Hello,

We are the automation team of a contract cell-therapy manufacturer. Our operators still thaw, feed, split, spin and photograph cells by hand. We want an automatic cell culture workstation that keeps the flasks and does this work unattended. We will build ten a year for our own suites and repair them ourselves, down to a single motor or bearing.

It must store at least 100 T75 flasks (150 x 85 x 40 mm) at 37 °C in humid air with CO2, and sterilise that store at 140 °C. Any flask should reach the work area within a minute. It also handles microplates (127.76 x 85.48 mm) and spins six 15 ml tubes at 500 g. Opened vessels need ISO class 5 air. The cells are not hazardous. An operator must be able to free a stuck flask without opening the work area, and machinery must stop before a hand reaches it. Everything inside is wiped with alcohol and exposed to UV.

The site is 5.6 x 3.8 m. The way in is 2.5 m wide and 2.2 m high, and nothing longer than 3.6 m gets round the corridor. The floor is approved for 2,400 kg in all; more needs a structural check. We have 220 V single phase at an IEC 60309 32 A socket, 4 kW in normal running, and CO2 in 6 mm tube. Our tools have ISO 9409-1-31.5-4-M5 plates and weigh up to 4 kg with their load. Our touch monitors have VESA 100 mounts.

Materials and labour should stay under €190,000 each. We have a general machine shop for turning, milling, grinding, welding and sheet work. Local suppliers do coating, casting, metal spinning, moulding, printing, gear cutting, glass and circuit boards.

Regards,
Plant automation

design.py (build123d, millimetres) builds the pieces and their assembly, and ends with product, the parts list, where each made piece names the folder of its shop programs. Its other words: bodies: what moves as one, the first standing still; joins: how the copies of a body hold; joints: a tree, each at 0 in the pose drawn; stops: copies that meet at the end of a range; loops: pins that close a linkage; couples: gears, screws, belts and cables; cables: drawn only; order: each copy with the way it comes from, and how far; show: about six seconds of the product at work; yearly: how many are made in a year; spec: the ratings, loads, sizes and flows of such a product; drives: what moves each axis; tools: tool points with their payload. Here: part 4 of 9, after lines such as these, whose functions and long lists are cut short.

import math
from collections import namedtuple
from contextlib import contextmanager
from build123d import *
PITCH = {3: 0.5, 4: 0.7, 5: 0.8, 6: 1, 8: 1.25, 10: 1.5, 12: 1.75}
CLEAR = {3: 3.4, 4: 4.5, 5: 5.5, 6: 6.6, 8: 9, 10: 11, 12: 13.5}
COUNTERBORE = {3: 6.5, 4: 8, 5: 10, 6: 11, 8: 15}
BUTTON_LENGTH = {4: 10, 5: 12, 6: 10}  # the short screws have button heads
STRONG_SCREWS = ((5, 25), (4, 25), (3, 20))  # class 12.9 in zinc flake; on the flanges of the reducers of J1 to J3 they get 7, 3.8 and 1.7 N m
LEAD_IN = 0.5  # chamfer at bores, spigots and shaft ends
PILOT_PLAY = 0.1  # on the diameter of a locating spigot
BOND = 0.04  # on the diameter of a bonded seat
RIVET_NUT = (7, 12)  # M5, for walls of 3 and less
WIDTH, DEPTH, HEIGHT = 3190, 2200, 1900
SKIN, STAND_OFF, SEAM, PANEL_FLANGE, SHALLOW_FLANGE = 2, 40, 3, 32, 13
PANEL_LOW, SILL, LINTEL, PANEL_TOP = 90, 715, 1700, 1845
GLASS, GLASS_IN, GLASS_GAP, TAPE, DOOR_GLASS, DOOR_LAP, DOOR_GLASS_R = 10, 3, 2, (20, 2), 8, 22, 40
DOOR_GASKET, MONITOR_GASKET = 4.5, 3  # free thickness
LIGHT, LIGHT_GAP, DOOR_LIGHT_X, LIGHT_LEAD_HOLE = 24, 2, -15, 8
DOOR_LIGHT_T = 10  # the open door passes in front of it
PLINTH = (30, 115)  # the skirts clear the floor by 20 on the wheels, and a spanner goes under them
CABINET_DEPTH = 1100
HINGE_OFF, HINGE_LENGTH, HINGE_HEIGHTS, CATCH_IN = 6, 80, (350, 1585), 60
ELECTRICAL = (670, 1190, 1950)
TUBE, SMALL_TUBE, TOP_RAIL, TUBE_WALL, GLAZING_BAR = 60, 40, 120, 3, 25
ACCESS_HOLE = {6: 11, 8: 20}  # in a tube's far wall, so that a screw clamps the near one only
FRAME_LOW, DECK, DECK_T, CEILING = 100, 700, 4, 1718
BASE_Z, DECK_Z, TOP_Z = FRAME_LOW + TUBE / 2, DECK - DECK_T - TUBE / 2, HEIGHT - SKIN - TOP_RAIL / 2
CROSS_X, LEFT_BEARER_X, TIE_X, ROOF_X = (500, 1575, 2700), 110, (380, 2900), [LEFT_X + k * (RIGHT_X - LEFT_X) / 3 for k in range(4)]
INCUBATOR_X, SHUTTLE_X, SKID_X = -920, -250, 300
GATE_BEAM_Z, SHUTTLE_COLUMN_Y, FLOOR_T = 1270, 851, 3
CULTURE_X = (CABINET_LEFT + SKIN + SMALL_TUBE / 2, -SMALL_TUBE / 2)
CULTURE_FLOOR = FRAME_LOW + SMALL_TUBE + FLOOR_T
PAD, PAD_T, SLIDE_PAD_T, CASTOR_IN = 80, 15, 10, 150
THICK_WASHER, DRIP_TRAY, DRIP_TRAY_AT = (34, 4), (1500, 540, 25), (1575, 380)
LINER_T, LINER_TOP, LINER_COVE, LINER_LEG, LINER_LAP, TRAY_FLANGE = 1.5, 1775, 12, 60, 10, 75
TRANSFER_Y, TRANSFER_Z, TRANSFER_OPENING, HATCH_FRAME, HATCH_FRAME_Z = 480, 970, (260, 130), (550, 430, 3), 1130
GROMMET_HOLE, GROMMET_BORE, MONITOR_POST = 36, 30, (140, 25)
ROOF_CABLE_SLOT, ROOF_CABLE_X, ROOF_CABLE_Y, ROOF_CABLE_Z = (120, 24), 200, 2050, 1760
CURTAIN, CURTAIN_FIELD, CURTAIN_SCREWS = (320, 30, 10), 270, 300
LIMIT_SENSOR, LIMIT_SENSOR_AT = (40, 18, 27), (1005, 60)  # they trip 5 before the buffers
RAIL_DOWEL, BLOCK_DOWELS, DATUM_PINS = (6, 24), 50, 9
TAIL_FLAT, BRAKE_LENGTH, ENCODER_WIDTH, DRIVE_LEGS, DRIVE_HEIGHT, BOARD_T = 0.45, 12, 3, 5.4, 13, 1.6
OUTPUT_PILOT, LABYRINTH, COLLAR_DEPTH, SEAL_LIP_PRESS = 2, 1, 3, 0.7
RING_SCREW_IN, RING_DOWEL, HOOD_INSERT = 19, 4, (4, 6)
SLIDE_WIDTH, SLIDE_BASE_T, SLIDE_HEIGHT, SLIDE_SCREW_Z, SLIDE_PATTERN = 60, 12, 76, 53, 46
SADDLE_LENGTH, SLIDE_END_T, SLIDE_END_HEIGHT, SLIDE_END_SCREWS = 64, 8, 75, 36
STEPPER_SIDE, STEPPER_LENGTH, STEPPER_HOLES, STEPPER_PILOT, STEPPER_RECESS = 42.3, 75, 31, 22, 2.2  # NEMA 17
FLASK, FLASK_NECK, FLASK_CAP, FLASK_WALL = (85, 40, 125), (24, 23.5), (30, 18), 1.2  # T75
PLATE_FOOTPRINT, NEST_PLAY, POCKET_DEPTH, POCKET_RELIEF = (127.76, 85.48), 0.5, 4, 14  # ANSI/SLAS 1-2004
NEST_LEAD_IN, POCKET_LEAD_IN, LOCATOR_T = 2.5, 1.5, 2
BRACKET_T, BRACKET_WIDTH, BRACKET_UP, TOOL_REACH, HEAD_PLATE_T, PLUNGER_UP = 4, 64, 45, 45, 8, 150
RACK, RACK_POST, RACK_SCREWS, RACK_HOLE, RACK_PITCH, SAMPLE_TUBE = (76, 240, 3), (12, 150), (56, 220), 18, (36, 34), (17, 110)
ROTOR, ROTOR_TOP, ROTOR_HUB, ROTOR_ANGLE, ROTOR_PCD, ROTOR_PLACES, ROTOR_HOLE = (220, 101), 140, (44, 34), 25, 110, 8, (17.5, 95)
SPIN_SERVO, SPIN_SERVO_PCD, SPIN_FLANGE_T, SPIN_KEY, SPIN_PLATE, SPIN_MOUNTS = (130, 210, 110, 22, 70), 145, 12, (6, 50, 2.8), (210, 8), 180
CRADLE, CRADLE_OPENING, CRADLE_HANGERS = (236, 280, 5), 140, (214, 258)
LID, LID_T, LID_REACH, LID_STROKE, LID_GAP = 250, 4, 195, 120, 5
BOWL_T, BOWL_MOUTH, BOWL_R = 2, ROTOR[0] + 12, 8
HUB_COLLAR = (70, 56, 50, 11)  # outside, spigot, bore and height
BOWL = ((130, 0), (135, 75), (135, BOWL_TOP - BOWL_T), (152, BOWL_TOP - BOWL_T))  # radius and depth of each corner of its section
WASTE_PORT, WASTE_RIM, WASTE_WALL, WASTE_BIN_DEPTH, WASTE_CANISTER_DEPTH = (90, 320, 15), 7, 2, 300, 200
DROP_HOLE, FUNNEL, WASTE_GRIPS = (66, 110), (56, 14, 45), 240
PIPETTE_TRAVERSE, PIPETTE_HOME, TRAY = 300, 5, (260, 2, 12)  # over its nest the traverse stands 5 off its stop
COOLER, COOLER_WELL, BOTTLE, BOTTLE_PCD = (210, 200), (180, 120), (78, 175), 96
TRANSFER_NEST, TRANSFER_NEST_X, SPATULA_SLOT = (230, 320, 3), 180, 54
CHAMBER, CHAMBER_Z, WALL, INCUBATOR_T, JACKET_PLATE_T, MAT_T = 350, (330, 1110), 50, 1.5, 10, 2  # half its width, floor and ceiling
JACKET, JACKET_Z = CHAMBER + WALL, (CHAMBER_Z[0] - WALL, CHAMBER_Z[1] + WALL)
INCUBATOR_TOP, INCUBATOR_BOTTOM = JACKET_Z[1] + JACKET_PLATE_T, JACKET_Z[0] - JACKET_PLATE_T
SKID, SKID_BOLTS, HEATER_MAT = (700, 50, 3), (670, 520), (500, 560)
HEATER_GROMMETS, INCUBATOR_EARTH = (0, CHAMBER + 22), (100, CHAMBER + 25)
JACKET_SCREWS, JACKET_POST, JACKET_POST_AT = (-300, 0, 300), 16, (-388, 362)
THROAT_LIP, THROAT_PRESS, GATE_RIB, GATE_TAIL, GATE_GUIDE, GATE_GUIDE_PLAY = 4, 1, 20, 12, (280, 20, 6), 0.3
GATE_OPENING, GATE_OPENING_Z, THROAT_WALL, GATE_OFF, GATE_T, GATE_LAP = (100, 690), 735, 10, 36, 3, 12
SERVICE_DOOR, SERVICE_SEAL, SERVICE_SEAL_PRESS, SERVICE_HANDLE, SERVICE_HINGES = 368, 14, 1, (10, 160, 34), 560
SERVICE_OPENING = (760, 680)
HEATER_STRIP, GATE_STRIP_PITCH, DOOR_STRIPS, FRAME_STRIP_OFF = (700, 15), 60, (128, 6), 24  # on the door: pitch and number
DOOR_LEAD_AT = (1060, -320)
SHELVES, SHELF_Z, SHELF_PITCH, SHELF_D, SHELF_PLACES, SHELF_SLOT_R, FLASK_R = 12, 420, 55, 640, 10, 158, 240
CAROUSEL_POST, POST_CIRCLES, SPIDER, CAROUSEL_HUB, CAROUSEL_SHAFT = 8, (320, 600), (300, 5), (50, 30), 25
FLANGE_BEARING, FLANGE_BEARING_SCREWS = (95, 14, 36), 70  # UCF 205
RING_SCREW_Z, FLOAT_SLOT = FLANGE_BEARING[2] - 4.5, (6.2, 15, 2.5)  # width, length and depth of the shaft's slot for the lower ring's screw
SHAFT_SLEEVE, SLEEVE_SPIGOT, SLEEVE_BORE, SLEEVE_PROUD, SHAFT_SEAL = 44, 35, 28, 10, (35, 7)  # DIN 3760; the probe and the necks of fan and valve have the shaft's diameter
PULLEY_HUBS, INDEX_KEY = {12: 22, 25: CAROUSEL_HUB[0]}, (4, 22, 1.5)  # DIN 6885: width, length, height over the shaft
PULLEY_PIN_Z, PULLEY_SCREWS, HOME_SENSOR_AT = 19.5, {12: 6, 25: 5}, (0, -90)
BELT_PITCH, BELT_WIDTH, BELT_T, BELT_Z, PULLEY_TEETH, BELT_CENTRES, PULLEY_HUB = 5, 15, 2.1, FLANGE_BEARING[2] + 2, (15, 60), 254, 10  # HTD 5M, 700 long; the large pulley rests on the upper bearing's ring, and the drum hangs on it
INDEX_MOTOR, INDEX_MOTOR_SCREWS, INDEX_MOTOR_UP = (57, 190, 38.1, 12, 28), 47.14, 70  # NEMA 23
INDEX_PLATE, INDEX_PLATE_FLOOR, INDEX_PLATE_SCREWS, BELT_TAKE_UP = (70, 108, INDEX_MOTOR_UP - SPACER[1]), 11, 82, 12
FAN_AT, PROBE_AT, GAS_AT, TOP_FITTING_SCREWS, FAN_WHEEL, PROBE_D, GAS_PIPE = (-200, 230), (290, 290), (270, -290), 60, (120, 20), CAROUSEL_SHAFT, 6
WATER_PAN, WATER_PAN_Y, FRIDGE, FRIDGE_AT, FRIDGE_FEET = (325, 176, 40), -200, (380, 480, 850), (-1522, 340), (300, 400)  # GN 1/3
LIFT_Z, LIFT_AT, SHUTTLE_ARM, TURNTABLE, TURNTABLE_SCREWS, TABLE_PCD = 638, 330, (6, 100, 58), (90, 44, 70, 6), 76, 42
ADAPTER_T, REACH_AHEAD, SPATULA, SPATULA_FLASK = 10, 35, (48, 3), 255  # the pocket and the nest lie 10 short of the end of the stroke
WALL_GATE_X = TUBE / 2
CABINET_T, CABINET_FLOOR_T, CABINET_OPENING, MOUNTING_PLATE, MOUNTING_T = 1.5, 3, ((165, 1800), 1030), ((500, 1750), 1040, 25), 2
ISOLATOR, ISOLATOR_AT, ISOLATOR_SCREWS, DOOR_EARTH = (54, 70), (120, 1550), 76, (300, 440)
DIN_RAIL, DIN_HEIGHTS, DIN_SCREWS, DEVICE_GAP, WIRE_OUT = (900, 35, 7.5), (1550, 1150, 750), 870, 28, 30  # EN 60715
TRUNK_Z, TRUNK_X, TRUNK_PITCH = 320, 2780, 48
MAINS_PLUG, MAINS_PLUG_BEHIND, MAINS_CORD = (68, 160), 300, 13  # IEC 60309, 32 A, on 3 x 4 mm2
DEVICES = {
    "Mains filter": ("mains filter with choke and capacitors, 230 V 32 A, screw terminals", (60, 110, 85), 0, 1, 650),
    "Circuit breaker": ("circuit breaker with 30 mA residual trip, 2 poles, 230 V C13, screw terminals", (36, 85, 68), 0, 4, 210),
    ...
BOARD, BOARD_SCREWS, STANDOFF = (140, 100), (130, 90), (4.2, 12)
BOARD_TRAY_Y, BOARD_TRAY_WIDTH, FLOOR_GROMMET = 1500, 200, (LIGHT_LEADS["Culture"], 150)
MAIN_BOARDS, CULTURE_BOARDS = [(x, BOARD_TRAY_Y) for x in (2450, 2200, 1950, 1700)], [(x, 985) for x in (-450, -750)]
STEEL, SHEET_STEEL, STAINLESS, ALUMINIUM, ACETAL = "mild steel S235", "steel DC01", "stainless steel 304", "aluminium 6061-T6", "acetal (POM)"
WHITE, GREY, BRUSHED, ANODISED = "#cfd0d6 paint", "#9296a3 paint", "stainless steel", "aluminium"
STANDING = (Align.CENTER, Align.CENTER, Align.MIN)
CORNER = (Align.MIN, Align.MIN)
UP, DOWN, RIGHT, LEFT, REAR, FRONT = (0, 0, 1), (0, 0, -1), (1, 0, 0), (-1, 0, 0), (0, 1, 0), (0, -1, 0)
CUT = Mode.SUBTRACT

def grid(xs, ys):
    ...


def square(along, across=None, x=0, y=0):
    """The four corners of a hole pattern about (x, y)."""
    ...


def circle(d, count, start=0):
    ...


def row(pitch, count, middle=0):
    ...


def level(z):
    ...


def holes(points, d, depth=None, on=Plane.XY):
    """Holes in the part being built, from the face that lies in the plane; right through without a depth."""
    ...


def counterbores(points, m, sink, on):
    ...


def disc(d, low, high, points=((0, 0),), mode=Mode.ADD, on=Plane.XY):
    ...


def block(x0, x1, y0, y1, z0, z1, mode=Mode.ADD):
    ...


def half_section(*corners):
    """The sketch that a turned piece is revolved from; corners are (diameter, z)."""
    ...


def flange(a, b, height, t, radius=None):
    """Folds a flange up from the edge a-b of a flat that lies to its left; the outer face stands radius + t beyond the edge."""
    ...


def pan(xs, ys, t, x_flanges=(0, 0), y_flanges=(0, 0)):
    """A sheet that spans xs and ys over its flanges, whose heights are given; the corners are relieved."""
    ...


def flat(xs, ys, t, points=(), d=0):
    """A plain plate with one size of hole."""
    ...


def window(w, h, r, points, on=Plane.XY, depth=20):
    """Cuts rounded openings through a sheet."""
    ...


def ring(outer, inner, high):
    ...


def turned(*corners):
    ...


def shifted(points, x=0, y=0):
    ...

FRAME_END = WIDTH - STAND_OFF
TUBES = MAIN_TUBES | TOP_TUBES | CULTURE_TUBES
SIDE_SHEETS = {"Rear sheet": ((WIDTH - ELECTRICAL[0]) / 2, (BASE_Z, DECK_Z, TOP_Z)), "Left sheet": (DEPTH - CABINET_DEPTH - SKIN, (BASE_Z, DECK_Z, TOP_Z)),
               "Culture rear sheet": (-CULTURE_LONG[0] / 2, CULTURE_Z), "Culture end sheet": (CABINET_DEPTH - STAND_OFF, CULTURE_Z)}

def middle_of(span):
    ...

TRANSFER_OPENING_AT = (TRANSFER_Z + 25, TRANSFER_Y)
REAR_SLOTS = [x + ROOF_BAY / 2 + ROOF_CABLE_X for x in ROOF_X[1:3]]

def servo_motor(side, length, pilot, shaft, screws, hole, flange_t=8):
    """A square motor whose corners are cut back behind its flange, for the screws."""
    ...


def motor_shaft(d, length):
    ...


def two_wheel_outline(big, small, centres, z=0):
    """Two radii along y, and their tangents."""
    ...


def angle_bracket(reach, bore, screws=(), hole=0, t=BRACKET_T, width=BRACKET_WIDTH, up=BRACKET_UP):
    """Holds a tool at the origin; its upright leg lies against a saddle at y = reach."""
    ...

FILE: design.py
def make_rack_post():
    with BuildPart() as post:
        disc(RACK_POST[0], 0, RACK_POST[1])
        for z in (0, RACK_POST[1]):
            holes([(0, 0)], 5, 15, level(z))
    return post.part


ROTOR_SLOPE = math.tan(math.radians(ROTOR_ANGLE))
ROTOR_SEAT = SPIN_SERVO[4] - ROTOR_HUB[1] - 1  # 2 above the shaft's end
ROTOR_DISH = round(ROTOR[1] - ROTOR_SLOPE * (ROTOR_TOP - 8 - ROTOR_HUB[0]) / 2, 2)


def rotor_mouths():
    return [Rot(0, 0, 360 * (k + 0.5) / ROTOR_PLACES) * Pos(ROTOR_PCD / 2, 0, ROTOR_DISH + ROTOR_SLOPE * (ROTOR_PCD - ROTOR_HUB[0]) / 2) * Rot(0, -ROTOR_ANGLE, 0) for k in range(ROTOR_PLACES)]


def make_centrifuge_rotor():
    (d, high), (hub, hub_length), bore = ROTOR, ROTOR_HUB, SPIN_SERVO[3]
    with BuildPart() as rotor:
        revolve(half_section((bore + 1, -hub_length), (hub, -hub_length), (hub, 0), (d, 0), (d, 30), (ROTOR_TOP, high), (ROTOR_TOP - 8, high),
                             (hub, ROTOR_DISH), (hub, ROTOR_SEAT), (bore, ROTOR_SEAT), (bore, 0.5 - hub_length)), Axis.Z)
        with Locations(*rotor_mouths()):
            Hole(ROTOR_HOLE[0] / 2, ROTOR_HOLE[1])
        block(0, bore / 2 + SPIN_KEY[2], *row(SPIN_KEY[0], 2), -hub_length, high, CUT)  # DIN 6885
    return rotor.part


def make_spin_servo():
    return servo_motor(*SPIN_SERVO[:4], circle(SPIN_SERVO_PCD, 4, 45), CLEAR[8], SPIN_FLANGE_T)


def make_spin_servo_shaft():
    d, length = SPIN_SERVO[3:]
    with BuildPart() as shaft:
        add(motor_shaft(d, length))
        disc(d + 6, 2.2, 3)
        block(0, d / 2 + SPIN_KEY[2] - 0.3, *row(SPIN_KEY[0] - 0.03, 2), 6, 6 + SPIN_KEY[1])
        holes([(0, 0)], 8, 19, level(length))
    return shaft.part


def make_thick_washer():
    return ring(THICK_WASHER[0], CLEAR[8], THICK_WASHER[1])


def make_centrifuge_plate():
    with BuildPart() as plate:
        disc(SPIN_PLATE[0], 0, SPIN_PLATE[1])
        Hole(SPIN_SERVO[2] / 2 + 0.15)
        holes(circle(SPIN_SERVO_PCD, 4, 45), 8)
        holes(circle(SPIN_MOUNTS, 4), 6)
    return plate.part


IMBALANCE_AT = (0, -(SPIN_PLATE[0] + LIMIT_SENSOR[1]) / 2 - 3)


def make_centrifuge_cradle():
    with BuildPart() as cradle:
        with BuildSketch():
            RectangleRounded(*CRADLE[:2], 12)
            RectangleRounded(CRADLE_OPENING, CRADLE_OPENING, 8, mode=CUT)
        extrude(amount=CRADLE[2])
        holes(circle(SPIN_MOUNTS, 4), CLEAR[6])
        holes([*square(*CRADLE_HANGERS), IMBALANCE_AT], 5)
    return cradle.part


def make_centrifuge_lid():
    with BuildPart() as lid:
        extrude(two_wheel_outline(LID / 2, SLIDE_PATTERN, LID_REACH), LID_T, UP)
        holes(square(SLIDE_PATTERN, y=LID_REACH), CLEAR[5])
    return lid.part


def make_hub_collar():
    d, spigot, bore, high = HUB_COLLAR
    spigot -= 2 * PILOT_PLAY
    return turned((bore, -DECK_T), (spigot - 1, -DECK_T), (spigot, LEAD_IN - DECK_T), (spigot, 0), (d, 0), (d, high - LEAD_IN), (d - 1, high), (bore + 1, high), (bore, high - LEAD_IN))


def make_hub_seal():
    """Its back lies under the rotor, and its lip runs on the collar, 7 below."""
    d, lip_z = ROTOR_HUB[0], -7 - SEAL_LIP_PRESS
    return turned((d, -4), (d + 12, lip_z), (d + 16, lip_z), (d + 6, -4), (d + 10, -3.5), (d + 10, 0), (d, 0))


def make_lid_seal():
    """Grips the edge of the housing's mouth, under z = 0; the lid bends its slanted lip over."""
    d, leg, tip = BOWL_MOUTH, 1.5, LID_GAP + SEAL_LIP_PRESS
    return turned((d - 6, -BOWL_T - leg), (d + 8, -BOWL_T - leg), (d + 8, -BOWL_T), (d, -BOWL_T), (d, 0), (d + 8, 0), (d + 8, leg), (d - 3, leg), (d + 7, tip), (d + 4.4, tip), (d - 6, leg))


def bowl_profile():
    """The housing's inside, as it lies upside down on its mandrel."""
    with BuildLine() as inside:
        FilletPolyline((BOWL_MOUTH / 2, 0), *BOWL, radius=BOWL_R)
    return inside.wire()


def make_centrifuge_housing():
    inside = bowl_profile()
    outside = inside.offset_2d(BOWL_T, side=Side.RIGHT, closed=False)
    with BuildPart() as housing:
        with BuildSketch(Plane.XZ):
            with BuildLine():
                add([inside, outside])
                for end in (0, 1):
                    Line(inside @ end, inside @ end - Vector(0, BOWL_T))
            make_face()
        revolve(axis=Axis.Z)
    return housing.part


def waste_vessel(deep):
    """A shut box that hangs in the deck by its rim, with a grip at each end."""
    w, long, r = WASTE_PORT
    for grow, low, high, mode in ((-0.5, -deep, 0, Mode.ADD), (WASTE_RIM, 0, 3, Mode.ADD), (-0.5 - WASTE_WALL, WASTE_WALL - deep, 0, CUT)):
        with BuildSketch(level(low)) as outline:
            RectangleRounded(w + 2 * grow, long + 2 * grow, r + grow)
        extrude(outline.sketch, high - low, mode=mode)
    for y in row(WASTE_GRIPS, 2):
        block(*row(w, 2), *row(12, 2, y), 3, 30)
        block(*row(w - 10, 2), *row(12, 2, y), 3, 25, CUT)


def make_waste_bin():
    with BuildPart() as vessel:
        waste_vessel(WASTE_BIN_DEPTH)
        window(*DROP_HOLE, 20, [(0, 0)])
    return vessel.part


def make_waste_canister():
    (mouth, throat_d, high), wall = FUNNEL, 2 * WASTE_WALL
    with BuildPart() as vessel:
        waste_vessel(WASTE_CANISTER_DEPTH)
        holes([(0, 0)], throat_d, 3, level(3))
        revolve(half_section((throat_d, -20), (throat_d + wall, -20), (throat_d + wall, 8), (mouth + wall, high), (mouth, high), (throat_d, 8)), Axis.Z)
    return vessel.part


def make_bottle_cooler():
    (d, deep), (well, floor_depth) = COOLER, COOLER_WELL
    return turned((0, -deep), (d - 1, -deep), (d - 1, 0), (d + 24, 0), (d + 24, 3), (well, 3), (well, -floor_depth), (0, -floor_depth))


def make_media_bottle():
    d, high = BOTTLE
    return turned((0, 0), (d, 0), (d, high - 60), (42, high - 35), (42, high - 28), (50, high - 28), (50, high - 8), (6, high - 8), (6, high), (0, high))


def make_transfer_tray():
    side, t, rim = TRAY
    with BuildPart() as tray:
        pan(row(side, 2), row(side, 2), t, (rim, rim), (rim, rim))
        holes(square(SLIDE_PATTERN), CLEAR[5])
    return tray.part


def make_transfer_nest():
    """Drawn upside down, from the wall."""
    long, wide, t = TRANSFER_NEST
    with BuildPart() as nest:
        pan((0, long), row(wide, 2), t, y_flanges=(25, 25))
        window(2 * (long - 25), SPATULA_SLOT, 10, [(0, 0)])
        holes(shifted(NEST_PINS, TRANSFER_NEST_X - TUBE - LINER_T - HATCH_FRAME[2]), RING_DOWEL)
    return nest.part


FLASK_PLACE = (FLASK[2] + 4 * NEST_PLAY, FLASK[0] - 3)  # a flask's rounded edges lead it into this opening
NEST_PINS = square(FLASK_PLACE[0] + RING_DOWEL, SPATULA_SLOT + 14) + square(104, FLASK[0] + 2 * NEST_PLAY + RING_DOWEL)  # at its ends and its sides


# ---------------------------------------------------------------- culture module

CHAMBER_MIDDLE, CHAMBER_HIGH = middle_of(CHAMBER_Z), CHAMBER_Z[1] - CHAMBER_Z[0]
TOP_OPENINGS = (FAN_AT, PROBE_AT, GAS_AT)
SLEEVE_PLACES, NECK_LENGTH = [(0, 0), *TOP_OPENINGS], JACKET_PLATE_T + WALL + SLEEVE_PROUD + 1
GATE_SLIDE_AT = (JACKET + GATE_T - GATE_OFF, 60)
CAROUSEL_ENDS = (SHELF_Z - INCUBATOR_T, SHELF_Z + (SHELVES - 1) * SHELF_PITCH)
SHAFT_ENDS = (INCUBATOR_BOTTOM - FLANGE_BEARING[2] - 2, INCUBATOR_TOP + BELT_Z + BELT_WIDTH + PULLEY_HUB + 3)
HUB_PIN_Z = (CAROUSEL_ENDS[0] - SPIDER[1] - CAROUSEL_HUB[1] / 2, CAROUSEL_ENDS[1] + SPIDER[1] + CAROUSEL_HUB[1] / 2, INCUBATOR_TOP + BELT_Z + PULLEY_PIN_Z)
PULLEY_SCREW_Z = BELT_WIDTH + 1 + PULLEY_HUB / 2


def make_culture_floor():
    with BuildPart() as plate:
        block(CULTURE_X[0] + SMALL_TUBE / 2 + 1, -SMALL_TUBE - 1, STAND_OFF + 8, CABINET_DEPTH - 10, 0, FLOOR_T)
        block(*row(TUBE + 2, 2, SHUTTLE_X), SHUTTLE_COLUMN_Y - TUBE / 2 - 1, CABINET_DEPTH, 0, FLOOR_T, CUT)
        holes(square(*FRIDGE_FEET, *FRIDGE_AT) + square(*SKID_BOLTS, INCUBATOR_X, TRANSFER_Y), CLEAR[8])
        holes(standoffs(CULTURE_BOARDS), STANDOFF[0])
        holes([FLOOR_GROMMET], GROMMET_HOLE)
    return plate.part


def make_skid():
    long, wide, t = SKID
    with BuildPart() as skid:
        pan(row(long, 2), (CULTURE_FLOOR, INCUBATOR_BOTTOM), t, y_flanges=(wide, wide))
        holes(grid(row(SKID_BOLTS[1], 2), [SKID_BOLTS[0] / 2 - SKID_X]), CLEAR[8], t, Plane.XZ.offset(-CULTURE_FLOOR))
    return skid.part


def jacket_plate():
    with BuildSketch() as outline, Locations((-JACKET, -CHAMBER)):
        Rectangle(2 * JACKET, JACKET + CHAMBER, align=CORNER)
        fillet(outline.vertices().sort_by_distance((-JACKET, JACKET))[0], 5)  # room for the jacket's bend
    extrude(outline.sketch, JACKET_PLATE_T)
    Hole(SLEEVE_SPIGOT / 2 + PILOT_PLAY)
    holes(square(FLANGE_BEARING_SCREWS), 10)
    for edge in (Plane.XZ.offset(-JACKET), Plane.YZ.offset(-JACKET)):
        holes(grid(JACKET_SCREWS, [JACKET_PLATE_T / 2]), 4, 12, edge)


def make_incubator_bottom():
    with BuildPart() as plate:
        jacket_plate()
    return plate.part

def make_incubator_top():
    with BuildPart() as plate:
        jacket_plate()
        for spot in TOP_OPENINGS:
            holes([spot], SLEEVE_SPIGOT + 2 * PILOT_PLAY)
            holes(shifted(circle(TOP_FITTING_SCREWS, 2), *spot), 5)
        holes([*square(SLIDE_PATTERN, None, *GATE_SLIDE_AT), HOME_SENSOR_AT], 5)
        holes(grid([-BELT_CENTRES], row(INDEX_PLATE_SCREWS, 2)), 8)
        holes([INCUBATOR_EARTH], 6)
    return plate.part


def chamber_sheet(openings):
    with BuildPart() as sheet:
        block(-CHAMBER, CHAMBER, -CHAMBER, CHAMBER, 0, INCUBATOR_T)
        holes(openings, SHAFT_SLEEVE + PILOT_PLAY)
    return sheet.part


def make_chamber_floor():
    return chamber_sheet(SLEEVE_PLACES[:1])


def make_chamber_ceiling():
    return chamber_sheet(SLEEVE_PLACES)


def corner_wall(half, heights, lead_holes=()):
    """The rear wall with the left one folded from it, drawn face down with x as the height; half is to the outer faces."""
    with BuildPart() as wall:
        pan(heights, (INCUBATOR_T - half, half), INCUBATOR_T, y_flanges=(0, half + CHAMBER))
        if lead_holes:
            holes(lead_holes, GROMMET_HOLE)
    return wall.part


def gate_wall(half, heights):
    with BuildPart() as wall:
        block(*heights, -CHAMBER, half, 0, INCUBATOR_T)
        window(GATE_OPENING[1] + 2 * THROAT_WALL, GATE_OPENING[0] + 2 * THROAT_WALL, 2 * THROAT_WALL, [(GATE_OPENING_Z, 0)])
    return wall.part


def make_chamber_corner():
    return corner_wall(CHAMBER + INCUBATOR_T, (CHAMBER_Z[0] - INCUBATOR_T, CHAMBER_Z[1] + INCUBATOR_T))


def make_chamber_gate_wall():
    return gate_wall(CHAMBER + INCUBATOR_T, (CHAMBER_Z[0] - INCUBATOR_T, CHAMBER_Z[1] + INCUBATOR_T))


def jacket_screws():
    return grid((INCUBATOR_BOTTOM + JACKET_PLATE_T / 2, INCUBATOR_TOP - JACKET_PLATE_T / 2), JACKET_SCREWS)


def make_jacket_corner():
    """It is screwed to the edges of the top and the bottom, and comes off with its wool to bare the heater mats."""
    half = JACKET + INCUBATOR_T
    with BuildPart() as wall:
        add(corner_wall(half, (INCUBATOR_BOTTOM, INCUBATOR_TOP), grid([CHAMBER_MIDDLE], HEATER_GROMMETS)))
        holes(jacket_screws(), CLEAR[4])
        holes(shifted(jacket_screws(), y=half), CLEAR[4], on=Plane.XZ.offset(-half))
    return wall.part


def make_jacket_post():
    return round_bar(JACKET_POST, *JACKET_Z)


def make_jacket_gate_wall():
    return gate_wall(JACKET, JACKET_Z)


def make_door_frame():
    with BuildPart() as frame:
        block(INCUBATOR_BOTTOM, INCUBATOR_TOP, -JACKET, JACKET, 0, SKIN)
        window(*SERVICE_OPENING, 20, [(CHAMBER_MIDDLE, 0)])
    return frame.part


def wool(heights, along, openings=(), gap=8):
    with BuildPart() as slab:
        block(*heights, *along, 0, WALL - 2 * INCUBATOR_T - gap)
        for spot, d in openings:
            holes([spot], d)
    return slab.part


def make_wall_insulation():
    return wool((JACKET_Z[0] + 1, JACKET_Z[1] - 1), (1 - CHAMBER, CHAMBER - 1), [((CHAMBER_MIDDLE, 0), GROMMET_HOLE + 6)])


def make_gate_insulation():
    with BuildPart() as slab:
        add(make_wall_insulation())
        window(GATE_OPENING[1] + 3 * THROAT_WALL, GATE_OPENING[0] + 3 * THROAT_WALL, 5, [(GATE_OPENING_Z, 0)], depth=WALL)
    return slab.part


def make_roof_insulation():
    openings = [(spot, SHAFT_SLEEVE + 6) for spot in SLEEVE_PLACES] + [(spot, 14) for spot in square(FLANGE_BEARING_SCREWS)]
    return wool((1 - CHAMBER, CHAMBER - 1), (1 - CHAMBER, CHAMBER - 1), openings, 0)


def make_heater_mat():
    with BuildPart() as mat:
        block(*row(HEATER_MAT[1], 2, CHAMBER_MIDDLE), *row(HEATER_MAT[0], 2), -MAT_T, 0)
        block(*row(40, 2, CHAMBER_MIDDLE), -15, 15, -7, 0)  # cut-out and leads
    return mat.part


def make_heater_strip():
    return flat(row(HEATER_STRIP[0], 2), row(HEATER_STRIP[1], 2), MAT_T)


def throat(high, wide, deep):
    """Its gate lies at z = deep, and bends the thin slanted lip over."""
    root = deep + THROAT_PRESS - THROAT_LIP
    with BuildPart() as frame:
        with BuildSketch():
            RectangleRounded(high + 2 * THROAT_WALL, wide + 2 * THROAT_WALL, 2 * THROAT_WALL)
            RectangleRounded(high, wide, THROAT_WALL, mode=CUT)
        extrude(amount=root)
        for out, mode in (((3.5, 8.3), Mode.ADD), ((2, 7), CUT)):
            for grow, z in zip(out, (root, root + THROAT_LIP)):
                with BuildSketch(level(z)):
                    RectangleRounded(high + 2 * grow, wide + 2 * grow, THROAT_WALL + grow)
            loft(mode=mode)
    return frame.part


def make_gate_throat():
    return throat(*GATE_OPENING[::-1], WALL + GATE_T)


def make_wall_throat():
    return throat(*TRANSFER_OPENING[::-1], TUBE - WALL_GATE_X + GATE_OFF)


def sliding_gate(wide, drop):
    with BuildPart() as gate:
        pan(row(wide + 2 * GATE_LAP, 2), (-SLIDE_WIDTH / 2 + 1, GATE_OFF + GATE_T), GATE_T, y_flanges=(0, drop + GATE_LAP))
        holes(square(SLIDE_PATTERN), CLEAR[5], GATE_T)
    return gate.part


def make_incubator_gate():
    """Two folded ribs keep it flat on its seal, and its tail runs in the guide."""
    drop, half, clear = INCUBATOR_TOP + SLIDE_HEIGHT + GATE_T - GATE_OPENING_Z + GATE_OPENING[1] / 2, GATE_OPENING[0] / 2 + GATE_LAP, 30
    with BuildPart() as rib:
        flange((0, 0), (drop - clear, 0), GATE_RIB, GATE_T)
    with BuildPart() as gate:
        add(sliding_gate(GATE_OPENING[0], drop + GATE_TAIL))
        with Locations(Plane((-half, GATE_OFF, clear), UP, REAR), Plane((half, GATE_OFF, drop), DOWN, REAR)):
            add(rib.part)
    return gate.part


def make_gate_guide():
    long, wide, t = GATE_GUIDE
    with BuildPart() as guide:
        block(0, wide, *row(long, 2), 0, t)
        fillet(guide.edges().filter_by(Axis.Z).group_by(Axis.X)[-1], 8)
        block(0, 2 * GATE_T + GATE_GUIDE_PLAY, *row(long - 30, 2), 0, t, CUT)
    return guide.part


def make_wall_gate():
    return sliding_gate(TRANSFER_OPENING[0], GATE_BEAM_Z - TUBE / 2 - SLIDE_HEIGHT - TRANSFER_OPENING_AT[0] + TRANSFER_OPENING[1] / 2)


SERVICE_SPAN = (row(CHAMBER_HIGH + 2 * (SERVICE_DOOR - CHAMBER), 2, CHAMBER_MIDDLE), row(2 * SERVICE_DOOR, 2))


def inset_span(by):
    return [(low + by, high - by) for low, high in SERVICE_SPAN]


def make_service_door():
    with BuildPart() as door:
        pan(*SERVICE_SPAN, SKIN, (PANEL_FLANGE,) * 2, (PANEL_FLANGE,) * 2)
        holes([DOOR_LEAD_AT], ACCESS_HOLE[6])
    return door.part


def make_door_insulation():
    return flat(*inset_span(2 * SKIN + 1), PANEL_FLANGE - SKIN)


def make_door_lining():
    return flat(*inset_span(0.5), INCUBATOR_T)


def make_door_seal():
    thick = STAND_OFF - SKIN - PANEL_FLANGE - INCUBATOR_T + SERVICE_SEAL_PRESS
    with BuildPart() as seal:
        add(flat(*inset_span(SERVICE_SEAL), thick))
        add(flat(*inset_span(2 * SERVICE_SEAL), thick), mode=CUT)
        for z in row(SERVICE_HINGES, 2, CHAMBER_MIDDLE):
            block(*row(HINGE_LENGTH + 2, 2, z), -JACKET, 24.5 - SERVICE_DOOR, thick - SERVICE_SEAL_PRESS - 3.1, thick, CUT)
    return seal.part


def make_door_handle():
    d, long, out = SERVICE_HANDLE
    with BuildPart() as handle:
        with BuildLine(Plane.XZ):
            FilletPolyline((0, 0), (0, out), (long, out), (long, 0), radius=2 * d)
        with BuildSketch():
            Circle(d / 2)
        sweep()
    return handle.part


def post_places():
    return [spot for d in POST_CIRCLES for spot in circle(d, SHELF_PLACES, 180 / SHELF_PLACES)]


def make_carousel_shelf():
    with BuildPart() as shelf:
        with BuildSketch():
            Circle(SHELF_D / 2)
            Circle(SPIDER[0] / 2 - 30, mode=CUT)
            with PolarLocations(SHELF_D / 2, SHELF_PLACES):
                RectangleRounded(SHELF_D - 2 * SHELF_SLOT_R, SPATULA_SLOT, 8, mode=CUT)
        extrude(amount=INCUBATOR_T)
        holes(post_places(), CAROUSEL_POST + 0.2)
    return shelf.part


def make_shelf_locator():
    """Spot-welded on a shelf, it gives each flask a pocket."""
    with BuildPart() as frame:
        with BuildSketch():
            Circle(SHELF_D / 2 - 5)
            Circle(SPIDER[0] / 2 + 1, mode=CUT)
            with PolarLocations(SHELF_D / 2, SHELF_PLACES):
                RectangleRounded(SHELF_D - 2 * SHELF_SLOT_R, SPATULA_SLOT, 8, mode=CUT)
            with PolarLocations(FLASK_R, SHELF_PLACES):
                Rectangle(*FLASK_PLACE, mode=CUT)
        extrude(amount=LOCATOR_T)
        holes(post_places(), CAROUSEL_POST + 0.5)
    return frame.part


def round_bar(d, low, high):
    with BuildPart() as bar:
        disc(d, low, high)
    return bar.part


def make_carousel_post():
    return round_bar(CAROUSEL_POST, 0, (SHELVES - 1) * SHELF_PITCH + 35)


def make_carousel_spider():
    return ring(SPIDER[0], CAROUSEL_SHAFT + 1, SPIDER[1])


def make_carousel_hub():
    with BuildPart() as hub:
        add(ring(CAROUSEL_HUB[0], CAROUSEL_SHAFT, CAROUSEL_HUB[1]))
        holes([(0, CAROUSEL_HUB[1] / 2)], RAIL_DOWEL[0], on=Plane.YZ)
    return hub.part


def carousel_shaft_blank():
    d, (low, high) = CAROUSEL_SHAFT - BOND, SHAFT_ENDS
    return turned((0, low), (d - 0.8, low), (d, low + 2), (d, high - 2), (d - 0.8, high), (0, high))


def make_carousel_shaft():
    """The slot in its foot turns the lower bearing's ring, and lets the shaft grow through it at 140 C."""
    wide, long, deep = FLOAT_SLOT
    with BuildPart() as shaft:
        add(carousel_shaft_blank())
        holes(grid([0], HUB_PIN_Z), RAIL_DOWEL[0], on=Plane.YZ)
        window(wide, 2 * long, wide / 2, [(0, SHAFT_ENDS[0])], Plane.XZ.offset(CAROUSEL_SHAFT / 2), deep)
    return shaft.part


def make_shaft_sleeve():
    """Stands on the jacket's plate at z = 0, and proud of the chamber's sheet; it is welded tight to both, and takes a seal in its inner end."""
    (seat, w), d, top = SHAFT_SEAL, SHAFT_SLEEVE, WALL + SLEEVE_PROUD
    return turned((SLEEVE_BORE, -JACKET_PLATE_T), (SLEEVE_SPIGOT - 2, -JACKET_PLATE_T), (SLEEVE_SPIGOT, 1 - JACKET_PLATE_T), (SLEEVE_SPIGOT, 0), (d, 0), (d, top - LEAD_IN), (d - 1, top),
                  (seat + 1, top), (seat, top - LEAD_IN), (seat, top - w), (SLEEVE_BORE, top - w))


def make_shaft_seal():
    size, d, w = CAROUSEL_SHAFT, SHAFT_SEAL[0] + 0.2, SHAFT_SEAL[1]
    return turned((size + 2, 0), (d, 0), (d, w), (d - 3, w), (d - 3, 2), (size + 4.5, 2), (size + 2.5, w - 1), (size + 0.5, w - 1), (size - 0.5, w - 2), (size + 2, 2))


def make_flange_bearing():
    side, thick, high = FLANGE_BEARING
    with BuildPart() as housing:
        with BuildSketch():
            RectangleRounded(side, side, 12)
        extrude(amount=thick)
        disc(68, 0, high - 9)
        Hole(17.05)
        holes(square(FLANGE_BEARING_SCREWS), 12)
    return housing.part


def make_flange_bearing_ring():
    with BuildPart() as inner:
        disc(34, 2, FLANGE_BEARING[2])
        Hole(CAROUSEL_SHAFT / 2)
        disc(6, 0, 20, [(0, RING_SCREW_Z)], CUT, Plane.XZ)
    return inner.part


def pulley_d(teeth):
    return round(teeth * BELT_PITCH / math.pi - 1.14, 2)


def make_pulley(teeth, bore):
    with BuildPart() as pulley:
        disc(pulley_d(teeth), -1, BELT_WIDTH + 1)
        disc(pulley_d(teeth) + 6, -2, -1)
        disc(PULLEY_HUBS[bore], 0, BELT_WIDTH + 1 + PULLEY_HUB)
        Hole(bore / 2)
        disc(PULLEY_SCREWS[bore], 0, bore + 10, [(0, PULLEY_SCREW_Z)], CUT, Plane.XZ)
        if bore == CAROUSEL_SHAFT:
            holes([(0, PULLEY_PIN_Z)], RAIL_DOWEL[0], on=Plane.YZ)
        else:
            block(0, bore / 2 + INDEX_KEY[2] + 0.3, *row(INDEX_KEY[0], 2), -2, BELT_WIDTH + 1 + PULLEY_HUB, CUT)
    return pulley.part


def make_carousel_belt():
    small, big = (pulley_d(teeth) / 2 for teeth in PULLEY_TEETH)
    with BuildPart() as belt:
        extrude(two_wheel_outline(big + BELT_T, small + BELT_T, BELT_CENTRES), BELT_WIDTH, UP)
        extrude(two_wheel_outline(big, small, BELT_CENTRES), BELT_WIDTH, UP, mode=CUT)
    return belt.part


def make_index_motor_plate():
    with BuildPart() as plate:
        Box(*INDEX_PLATE, align=STANDING)
        fillet(plate.edges().filter_by(Axis.Z), 8)
        holes(square(INDEX_MOTOR_SCREWS), 5, 16, level(INDEX_PLATE[2]))
        for wide, deep in ((CLEAR[8], INDEX_PLATE[2]), (COUNTERBORE[8], INDEX_PLATE[2] - INDEX_PLATE_FLOOR)):  # to tension the belt
            window(wide + BELT_TAKE_UP, wide, wide / 2, circle(INDEX_PLATE_SCREWS, 2, 90), level(INDEX_PLATE[2]), deep)
    return plate.part


def make_index_motor():
    return servo_motor(*INDEX_MOTOR[:4], square(INDEX_MOTOR_SCREWS), 5.2, 5)


def make_index_motor_shaft():
    (d, length), (wide, long, proud) = INDEX_MOTOR[3:], INDEX_KEY
    with BuildPart() as shaft:
        add(motor_shaft(d, length))
        block(0, d / 2 + proud, *row(wide - 0.02, 2), length - 2 - long, length - 2)
    return shaft.part


def top_fitting(d, high):
    with BuildSketch() as foot:
        SlotOverall(TOP_FITTING_SCREWS + 16, 32)
    extrude(foot.sketch, 4)
    disc(d, 0, high)
    holes(circle(TOP_FITTING_SCREWS, 2), CLEAR[5])


FAN_DROP = NECK_LENGTH + 2 + FAN_WHEEL[1]


def make_fan_motor():
    with BuildPart() as motor:
        top_fitting(48, 62)
        disc(CAROUSEL_SHAFT, -NECK_LENGTH, 0)
        disc(6.1, -NECK_LENGTH, 40, mode=CUT)
    return motor.part


def make_fan_shaft():
    return round_bar(6, -FAN_DROP, 39.9)


def make_fan_wheel():
    d, high = FAN_WHEEL
    with BuildPart() as wheel:
        disc(d, high - 1, high)
        disc(18, 0, high)
        with PolarLocations(d / 2 - 18, 8, 22.5):
            Box(34, 1, high, align=STANDING)
        Hole(3)
        disc(6, 1, 10, [(0, high / 2)], CUT, Plane.XZ)
    return wheel.part


def make_gas_probe():
    with BuildPart() as probe:
        top_fitting(PROBE_D + 5, 30)
        disc(PROBE_D, -JACKET_PLATE_T - WALL - 50, 0)
    return probe.part


def make_gas_valve():
    with BuildPart() as valve:
        top_fitting(28, 60)
        disc(12, -30, 0, [(0, 14)], on=Plane.XZ)  # push-in fitting for 6 tube
        disc(CAROUSEL_SHAFT, -NECK_LENGTH, 0)  # sterile filter
        disc(GAS_PIPE, -NECK_LENGTH - 15, 0)
    return valve.part


def make_water_pan():
    long, wide, high = WATER_PAN
    with BuildPart() as dish:
        for inset, mode in ((0, Mode.ADD), (0.8, CUT)):
            with BuildSketch(level(inset)):
                RectangleRounded(long - 2 * inset, wide - 2 * inset, 25 - inset)
            extrude(amount=high - inset, mode=mode)
    return dish.part


def make_reagent_fridge():
    w, d, high = FRIDGE
    with BuildPart() as fridge:
        block(*row(w, 2), 45 - d / 2, d / 2, 15, high)
        block(*row(w - 20, 2), 40 - d / 2, 0, 110, high - 10)
        block(*row(w, 2), -d / 2, 40 - d / 2, 100, high)  # door
        block(w / 2 - 45, w / 2 - 25, -d / 2 - 25, -d / 2, high - 300, high - 100)
        disc(30, 0, 15, square(*FRIDGE_FEET))
        holes(square(*FRIDGE_FEET), 8, 20)
    return fridge.part


SHUTTLE_REACH = SHUTTLE_COLUMN_Y - TUBE / 2 - SLIDE_PAD_T - SLIDE_HEIGHT - TRANSFER_Y
SPATULA_PINS = square(FLASK_PLACE[0] + RING_DOWEL, SPATULA[0] - 10, SPATULA_FLASK)  # a flask lies between them


def make_shuttle_arm():
    return angle_bracket(SHUTTLE_REACH, 30, square(TURNTABLE_SCREWS), CLEAR[6], *SHUTTLE_ARM)


def make_turntable_base():
    side, high, _, _ = TURNTABLE
    with BuildPart() as base:
        Box(side, side, high, align=STANDING)
        block(side / 2 - STEPPER_SIDE, side / 2, 0, side / 2 + 60, 1, 1 + STEPPER_SIDE)
        Hole(25.05)
        holes(square(TURNTABLE_SCREWS), 6, 16)
    return base.part


def make_turntable():
    _, high, d, thick = TURNTABLE
    with BuildPart() as table:
        disc(50, 1, high + 1)
        disc(d, high + 0.1, high + thick)
        Hole(14)
        holes(circle(TABLE_PCD, 4, 45), 4, 8, level(high + thick))
    return table.part


def make_reach_adapter():
    with BuildPart() as plate:
        block(-36, REACH_AHEAD + 36, -36, 36, 0, ADAPTER_T)
        fillet(plate.edges().filter_by(Axis.Z), 8)
        counterbores(circle(TABLE_PCD, 4, 45), 4, 4.5, level(ADAPTER_T))
        window(86, 14, 7, [(-36, 0)])  # cable
        holes(square(SLIDE_PATTERN, x=REACH_AHEAD), 5)
    return plate.part


def make_spatula():
    wide, t = SPATULA
    with BuildPart() as blade:
        with BuildSketch() as outline:
            Rectangle(SADDLE_LENGTH, BRACKET_WIDTH)
            Rectangle(SPATULA_PINS[-1][0] + 4, wide, align=(Align.MIN, Align.CENTER))
            fillet(outline.vertices(), 3)
        extrude(amount=t)
        holes(square(SLIDE_PATTERN), CLEAR[5])
        holes(SPATULA_PINS, RING_DOWEL)
    return blade.part


# ---------------------------------------------------------------- electrical cabinet and boards

CABINET_AT = (WIDTH - ELECTRICAL[0], DEPTH - SKIN + ELECTRICAL[1] / 2)
CABINET_INSIDE = ((CABINET_T, ELECTRICAL[0] - STAND_OFF), row(ELECTRICAL[1] - 2 * CABINET_T, 2))
CABINET_HEIGHTS, CABINET_LIGHT_Z = (PLINTH[0], ELECTRICAL[2]), PANEL_TOP + 18
CABINET_BOLTS = grid((2600, 3050), [BASE_Z])
LOW_GROMMETS = grid([TRUNK_X + k * TRUNK_PITCH for k in range(6)], [TRUNK_Z])
HIGH_GROMMETS = grid(row(TRUNK_PITCH - 3, 3, REAR_SLOTS[1]), [ROOF_CABLE_Z])
MAINS_GLAND = (300, 560)


def make_cabinet_floor():
    with BuildPart() as sheet:
        pan(*CABINET_INSIDE, CABINET_FLOOR_T, (45, 45), (45, 45))
        holes(grid(row(2 * CATCH_IN, 2), [PLINTH[1] + 10 - FRAME_LOW]), RIVET_NUT[0], 4, Plane.YZ.offset(CABINET_INSIDE[0][1]))
        holes(shifted(CABINET_BOLTS, -CABINET_AT[0], -FRAME_LOW), CLEAR[8], 4, Plane.XZ.offset(CABINET_INSIDE[1][1]))
    return sheet.part


def make_cabinet_roof():
    with BuildPart() as sheet:
        pan(*CABINET_INSIDE, CABINET_T, (25, 25), (25, 25))
    return sheet.part


def make_cabinet_back():
    return flat(CABINET_HEIGHTS, CABINET_INSIDE[1], CABINET_T, [(MAINS_GLAND[0], -MAINS_GLAND[1])], 20.4)


def cabinet_side():
    return flat((CABINET_AT[0], FRAME_END), CABINET_HEIGHTS, CABINET_T)


def make_cabinet_rear_side():
    spot = (CABINET_AT[0] + ISOLATOR_AT[0], ISOLATOR_AT[1])
    with BuildPart() as side:
        add(cabinet_side())
        window(ISOLATOR[0] + 1, ISOLATOR[0] + 1, 1, [spot])
        holes(shifted(circle(ISOLATOR_SCREWS, 2), *spot), RIVET_NUT[0])
    return side.part


def make_cabinet_docking_side():
    with BuildPart() as side:
        add(cabinet_side())
        holes(LOW_GROMMETS + HIGH_GROMMETS, GROMMET_HOLE)
        holes(CABINET_BOLTS, CLEAR[8])
    return side.part


def make_cabinet_front():
    with BuildPart() as frame:
        block(*CABINET_HEIGHTS, *row(ELECTRICAL[1], 2), 0, SKIN)
        block(*CABINET_OPENING[0], *row(CABINET_OPENING[1], 2), 0, SKIN, CUT)
        block(PLINTH[1], CABINET_OPENING[0][0], *row(2 * CATCH_IN + 50, 2), 0, SKIN, CUT)
        holes([(CABINET_LIGHT_Z + LIGHT / 2, 0)], LIGHT_LEAD_HOLE)
    return frame.part


def din_screws():
    return grid(row(DIN_SCREWS, 2), DIN_HEIGHTS)


EARTH_STUD = (-480, 560)


def make_mounting_plate():
    heights, wide, deep = MOUNTING_PLATE
    with BuildPart() as plate:
        pan(row(wide, 2), heights, MOUNTING_T, (deep, deep))
        holes([*din_screws(), (-EARTH_STUD[0], EARTH_STUD[1])], RIVET_NUT[0])
    return plate.part


def make_din_rail():
    long, wide, high = DIN_RAIL
    with BuildPart() as rail:
        block(*row(long, 2), *row(wide, 2), high - 1, high)
        block(*row(long, 2), *row(wide - 8, 2), 0, high)
        block(*row(long, 2), *row(wide - 10, 2), 1, high, CUT)
        holes(circle(DIN_SCREWS, 2), CLEAR[5])
    return rail.part


def make_device(name):
    """A unit that snaps onto a top-hat rail, with a step for its terminals at the top and at the bottom."""
    (w, h, deep), (_, wide, high) = DEVICES[name][1], DIN_RAIL
    with BuildPart() as device:
        block(*row(w, 2), *row(h, 2), high, deep - 12)
        block(*row(w, 2), *row(h - 30, 2), high, deep)
        block(*row(w, 2), *row(wide + 3, 2), 4.5, high)
        block(*row(w, 2), *row(wide - 1.5, 2), 4.5, high, CUT)
        block(*row(w, 2), *row(wide + 0.1, 2), high - 1.05, high, CUT)
    return device.part


def make_isolator():
    side, deep = ISOLATOR
    with BuildPart() as switch:
        with BuildSketch():
            RectangleRounded(ISOLATOR_SCREWS + 16, side + 16, 6)
        extrude(amount=4)
        block(*row(side, 2), *row(side, 2), -deep, 0)
        holes([(0, 0)], 10.1, 30, level(4))
        holes(circle(ISOLATOR_SCREWS, 2), CLEAR[5])
    return switch.part


def make_isolator_handle():
    with BuildPart() as handle:
        disc(10, -25.9, 5)
        disc(56, 4.05, 12)
        block(-6, 6, -27, 27, 12, 32)
        holes([(15, 22)], 8, on=Plane.YZ)  # for a padlock
    return handle.part


def make_mains_gland():
    return turned((MAINS_CORD, -22), (20, -22), (24, -18), (24, 0), (20, 0), (20, CABINET_T + 0.05), (20.8, CABINET_T + 0.05), (19, 9), (17.5, 9), (17.5, 0), (MAINS_CORD, 0))


def make_mains_plug():
    d, long = MAINS_PLUG
    with BuildPart() as plug:
        add(turned((0, 0), (34, 0), (38, 25), (d, 70), (d, long - 46), (57, long - 46), (57, long), (50, long), (50, long - 44), (0, long - 44)))
        disc(6, long - 44, long - 4, circle(25, 3))
    return plug.part


BOARD_TRAY_SCREWS = grid(CROSS_X[1:], row(BOARD_TRAY_WIDTH - 60, 2, BOARD_TRAY_Y))


def make_board_tray():
    with BuildPart() as tray:
        pan((CROSS_X[1] - 15, CROSS_X[2] + 15), row(BOARD_TRAY_WIDTH, 2, BOARD_TRAY_Y), SKIN, y_flanges=(25, 25))
        holes(standoffs(MAIN_BOARDS), STANDOFF[0])
        holes(BOARD_TRAY_SCREWS, CLEAR[5])
    return tray.part


def standoffs(boards):
    return [spot for board in boards for spot in square(*BOARD_SCREWS, *board)]


def make_standoff():
    return ring(STANDOFF[0], 3, STANDOFF[1])


def make_station_board():
    with BuildPart() as board:
        with BuildSketch():
            Rectangle(*BOARD)
        extrude(amount=BOARD_T)
        holes(square(*BOARD_SCREWS), 3.2)
    return board.part


# ---------------------------------------------------------------- lists that the product is made from

PIECES, PLACES, BODIES = {}, {}, {"frame": []}
JOINS, JOINTS, STOPS, COUPLES, LOOPS, DRIVES, CABLES, ORDER, TOOLS = ([] for _ in range(9))
HERE = Location()
FLIP = Rot(180, 0, 0)


def made(material, finish, *names, **more):
    for name in names:
        PIECES[name] = {"folder": name.lower().replace(" ", "_"), "material": material, "finish": finish, **more}


def bought(name, sold_as, material, finish, grams, threads=(), **more):
    PIECES[name] = {"bought": sold_as, "material": material, "finish": finish, "grams": grams, **({"threads": list(threads)} if threads else {}), **more}


def tapped(m, points, start, end, on=Plane.XY, male=False, pitch=None):
    return [{"male": male, "d": m, "pitch": pitch or PITCH[m], "from": rounded(on.from_local_coords((x, y, start))), "to": rounded(on.from_local_coords((x, y, end)))} for x, y in points]


def rounded(vector):
    return [round(v, 4) + 0 for v in vector]


def facing(origin, z, x=None):
    return Plane(origin=origin, x_dir=x, z_dir=z).location


def copies(piece, shape):
    return [place * shape for place in PLACES[piece]]


class Bench:
    """Places copies in a frame of its own and on one body, and notes their order, joins, joints and cables."""

    def __init__(self, frame=HERE, body="frame", steps=ORDER):
        self.frame, self.body, self.steps = frame, body, steps

    def at(self, place=HERE, body=None):
        return Bench(self.frame * place, body or self.body, self.steps)

    def point(self, x=0, y=0, z=0):
        return rounded((self.frame * Pos(x, y, z)).position)

    def way(self, v):
        return rounded(((self.frame * Pos(*v)).position - self.frame.position).normalized())

    def copy(self, piece, place=HERE, body=None, **joins):
        PLACES.setdefault(piece, []).append(self.frame * place)
        name = f"{piece}-{len(PLACES[piece])}"
        BODIES.setdefault(body or self.body, []).append(name)
        JOINS.extend([name, other, how] for how, others in joins.items() for other in ([others] if isinstance(others, str) else others))
        return name

    def step(self, names, way, travel):
        """way is a direction, or a list of moves in the product's frame."""
        self.steps.append({"put": names, **({"path": way} if isinstance(way, list) else {"from": self.way(way), "travel": travel})})
        return names

    def put(self, piece, place=HERE, way=UP, travel=150, body=None, **joins):
        return self.step([self.copy(piece, place, body, **joins)], way, travel)[0]

    def several(self, piece, points, z=0, way=UP, travel=60, **joins):
        return self.step([self.copy(piece, Pos(x, y, z), **joins) for x, y in points], way, travel)

    def unit(self, parts, place=HERE, way=UP, travel=150):
        """The parts of one bought unit, {piece: body}, in one step."""
        return self.step([self.copy(piece, place, body) for piece, body in parts.items()], way, travel)

    def screws(self, m, length, points, z=0, way=UP, kind=None, travel=None, path=None):
        """Screws whose heads bear at z, and look up or down."""
        kind = kind or ("Button" if BUTTON_LENGTH.get(m) == length else "Cap")
        piece = f"{kind} screw M{m}x{length}"
        material, finish = ("alloy steel 42CrMo4", "zinc steel") if (m, length) in STRONG_SCREWS else (STAINLESS, BRUSHED)
        PIECES[piece] = {"bought": f"{dict(Cap='ISO4762', Button='ISO7380', Set='ISO4026')[kind]} M{m}x{length}", "material": material, "finish": finish}
        return self.step([self.copy(piece, facing((x, y, z), way)) for x, y in points], path or way, travel or length + 5)

    @contextmanager
    def group(self, name, way=UP, travel=200):
        """What is built aside, and then brought in as one."""
        aside = Bench(self.frame, self.body, [])
        yield aside
        self.steps.append({"group": name, "steps": aside.steps})
        self.step([f"@{name}"], way, travel)

    def joint(self, name, kind, moves, axis=UP, span=None, at=(0, 0, 0), **more):
        JOINTS.append({"name": name, "type": kind, "on": self.body, "moves": moves, "at": self.point(*at), "axis": self.way(axis), **({"range": list(span)} if span else {}), **more})

    def run(self, radius, *corners):
        """A cable's way along straight lengths, with a bend of that radius at each corner."""
        corners = [Vector(c) for c in corners]
        ways = [(b - a).normalized() for a, b in zip(corners, corners[1:])]
        spots = [(corners[0], ways[0])]
        for corner, before, after in zip(corners[1:], ways, ways[1:]):
            back = radius * math.tan(math.radians(before.get_angle(after)) / 2)
            spots += [(corner - before * back, before), (corner + after * back, after)]
        spots.append((corners[-1], ways[-1]))
        return [[self.body, self.point(*p), self.way(w)] for k, (p, w) in enumerate(spots) if k == 0 or (p - spots[k - 1][0]).length > 0.5]


def cable(d, *runs, finish="black rubber"):
    CABLES.append({"d": d, "finish": finish, "through": [spot for run in runs for spot in run]})


def drive(joint, by, rated, peak, speed, brake=False):
    DRIVES.append({"joint": joint, "by": list(by), "rated": rated, "peak": peak, "speed": speed, "brake": brake})


def stop(joint, at, *between):
    STOPS.append({"joint": joint, "at": at, "between": list(between)})


floor = Bench()

# ---------------------------------------------------------------- frames and outside: pieces and order

made(STEEL, WHITE, *TUBES, "Castor pad", "Slide pad", "Weld bush", "Panel pin", "Ledge", "Door stiffener")
made(SHEET_STEEL, WHITE, "Front lower panel", "Pull recess", "Front fascia", "Front stile", "Monitor lower panel", "Monitor fascia", "Lower corner", "Upper corner", "Corner strip",
     "End lower panel", "End fascia", "End stile", "Door jamb", "Left door", "Right door", "Electrical door", "Culture roof", "Monitor post", *SIDE_SHEETS,
     "Roof sheet", "Corner roof sheet", "Front trim", "Corner trim")
made(SHEET_STEEL, GREY, "Upright", "Corner band")
made(SHEET_STEEL, WHITE, *[f"{kind} jamb" for kind in ("Front", "End", "Wide", "Narrow")], "Sill strip", "Head strip")
made(STAINLESS, BRUSHED, "Left liner", "Hatch frame", "Long rear liner", "Front ceiling tray", "Rear ceiling tray", "Ceiling strip", "Lower strut post", "Drip tray")
made(SHEET_STEEL, WHITE, "Bulkhead", "Plenum floor")
made("brass C360", "brass", "Upper strut post")
made(ALUMINIUM, "white paint", "Glove ring")
bought("Levelling castor", "levelling castor, 50 wheel, M12 stem, 280 kg", "aluminium and nylon", "light grey paint", 750, tapped(12, [(0, 0)], FRAME_LOW - PAD_T, FRAME_LOW - 1, male=True))
for name, thick, metres in (("Door light", DOOR_LIGHT_T, 5.3), ("Front light", LIGHT, 7.7), ("End light", LIGHT, 2.2), ("Electrical light", LIGHT, 1.2)):
    bought(name, f"silicone LED strip {LIGHT} x {thick}, blue, 24 V {round(5 * metres)} W, {metres} m", "silicone", "#2814ff plastic", round(20 * thick * metres))
for name, finish, grams in (("Front pane", "#3c3c64 tinted clear glass", 40800), ("Monitor pane", "#15152e paint", 16600), ("End pane", "#3c3c64 tinted clear glass", 26900)):
    bought(name, f"toughened tinted glass {GLASS} mm, cut to the {name.lower()}'s drawing", "glass", finish, grams)
for name, grams in (("Glove door", 12300), ("Loading hatch", 4000)):
    bought(name, f"toughened glass {DOOR_GLASS} mm, cut to the {name.lower()}'s drawing", "glass", "#3c3c64 tinted clear glass", grams)
bought("Glove door gasket", "silicone sponge door seal 9 x 4.5, ring of 3.5 m", "silicone foam", "light grey rubber", 60)
bought("Hatch gasket", "silicone sponge door seal 9 x 4.5, ring of 1.8 m", "silicone foam", "light grey rubber", 30)
bought("Rivet nut", "blind rivet nut M5, knurled, flush head, grip 0.5 to 3", STAINLESS, BRUSHED, 2, tapped(5, [(0, 0)], 0, -RIVET_NUT[1]))
bought("Hole plug", f"snap-in blind grommet for a hole of {ACCESS_HOLE[6]}, with a membrane that seals round a lead pushed through it", "silicone", "white rubber", 0.5)
bought("Setting block", "glazing setting block 100 x 8 x 2, 85 Shore A", "rubber EPDM", "black rubber", 2)
bought("Edge trim", "self-adhesive edge protector, cut to 270", "silicone", "light grey rubber", 4)
bought("Light curtain", f"safety light curtain type 4, resolution 14, field {CURTAIN_FIELD}, 10 ms, sender or receiver, 24 V 3 W", "aluminium", ANODISED, 320)
bought("Glass pad", "fibre gasket for glass fittings, 35 x 50 x 1", "vulcanised fibre", "black plastic", 2)
bought("Monitor gasket", f"self-adhesive silicone sponge strip {GLASS} x {MONITOR_GASKET}, ring of 1.6 m", "silicone foam", "black rubber", 25)
bought("Glove clamp", "worm-drive hose clip 240 to 260, 12 wide", STAINLESS, BRUSHED, 70)
bought("Glove", "isolator gauntlet with beaded cuff for a 245 port, 800 long", "rubber EPDM", "white rubber", 330)
bought("Glass bush", "nylon flanged bush for M5 in glass, 10 x 7", "nylon", "white plastic", 1)
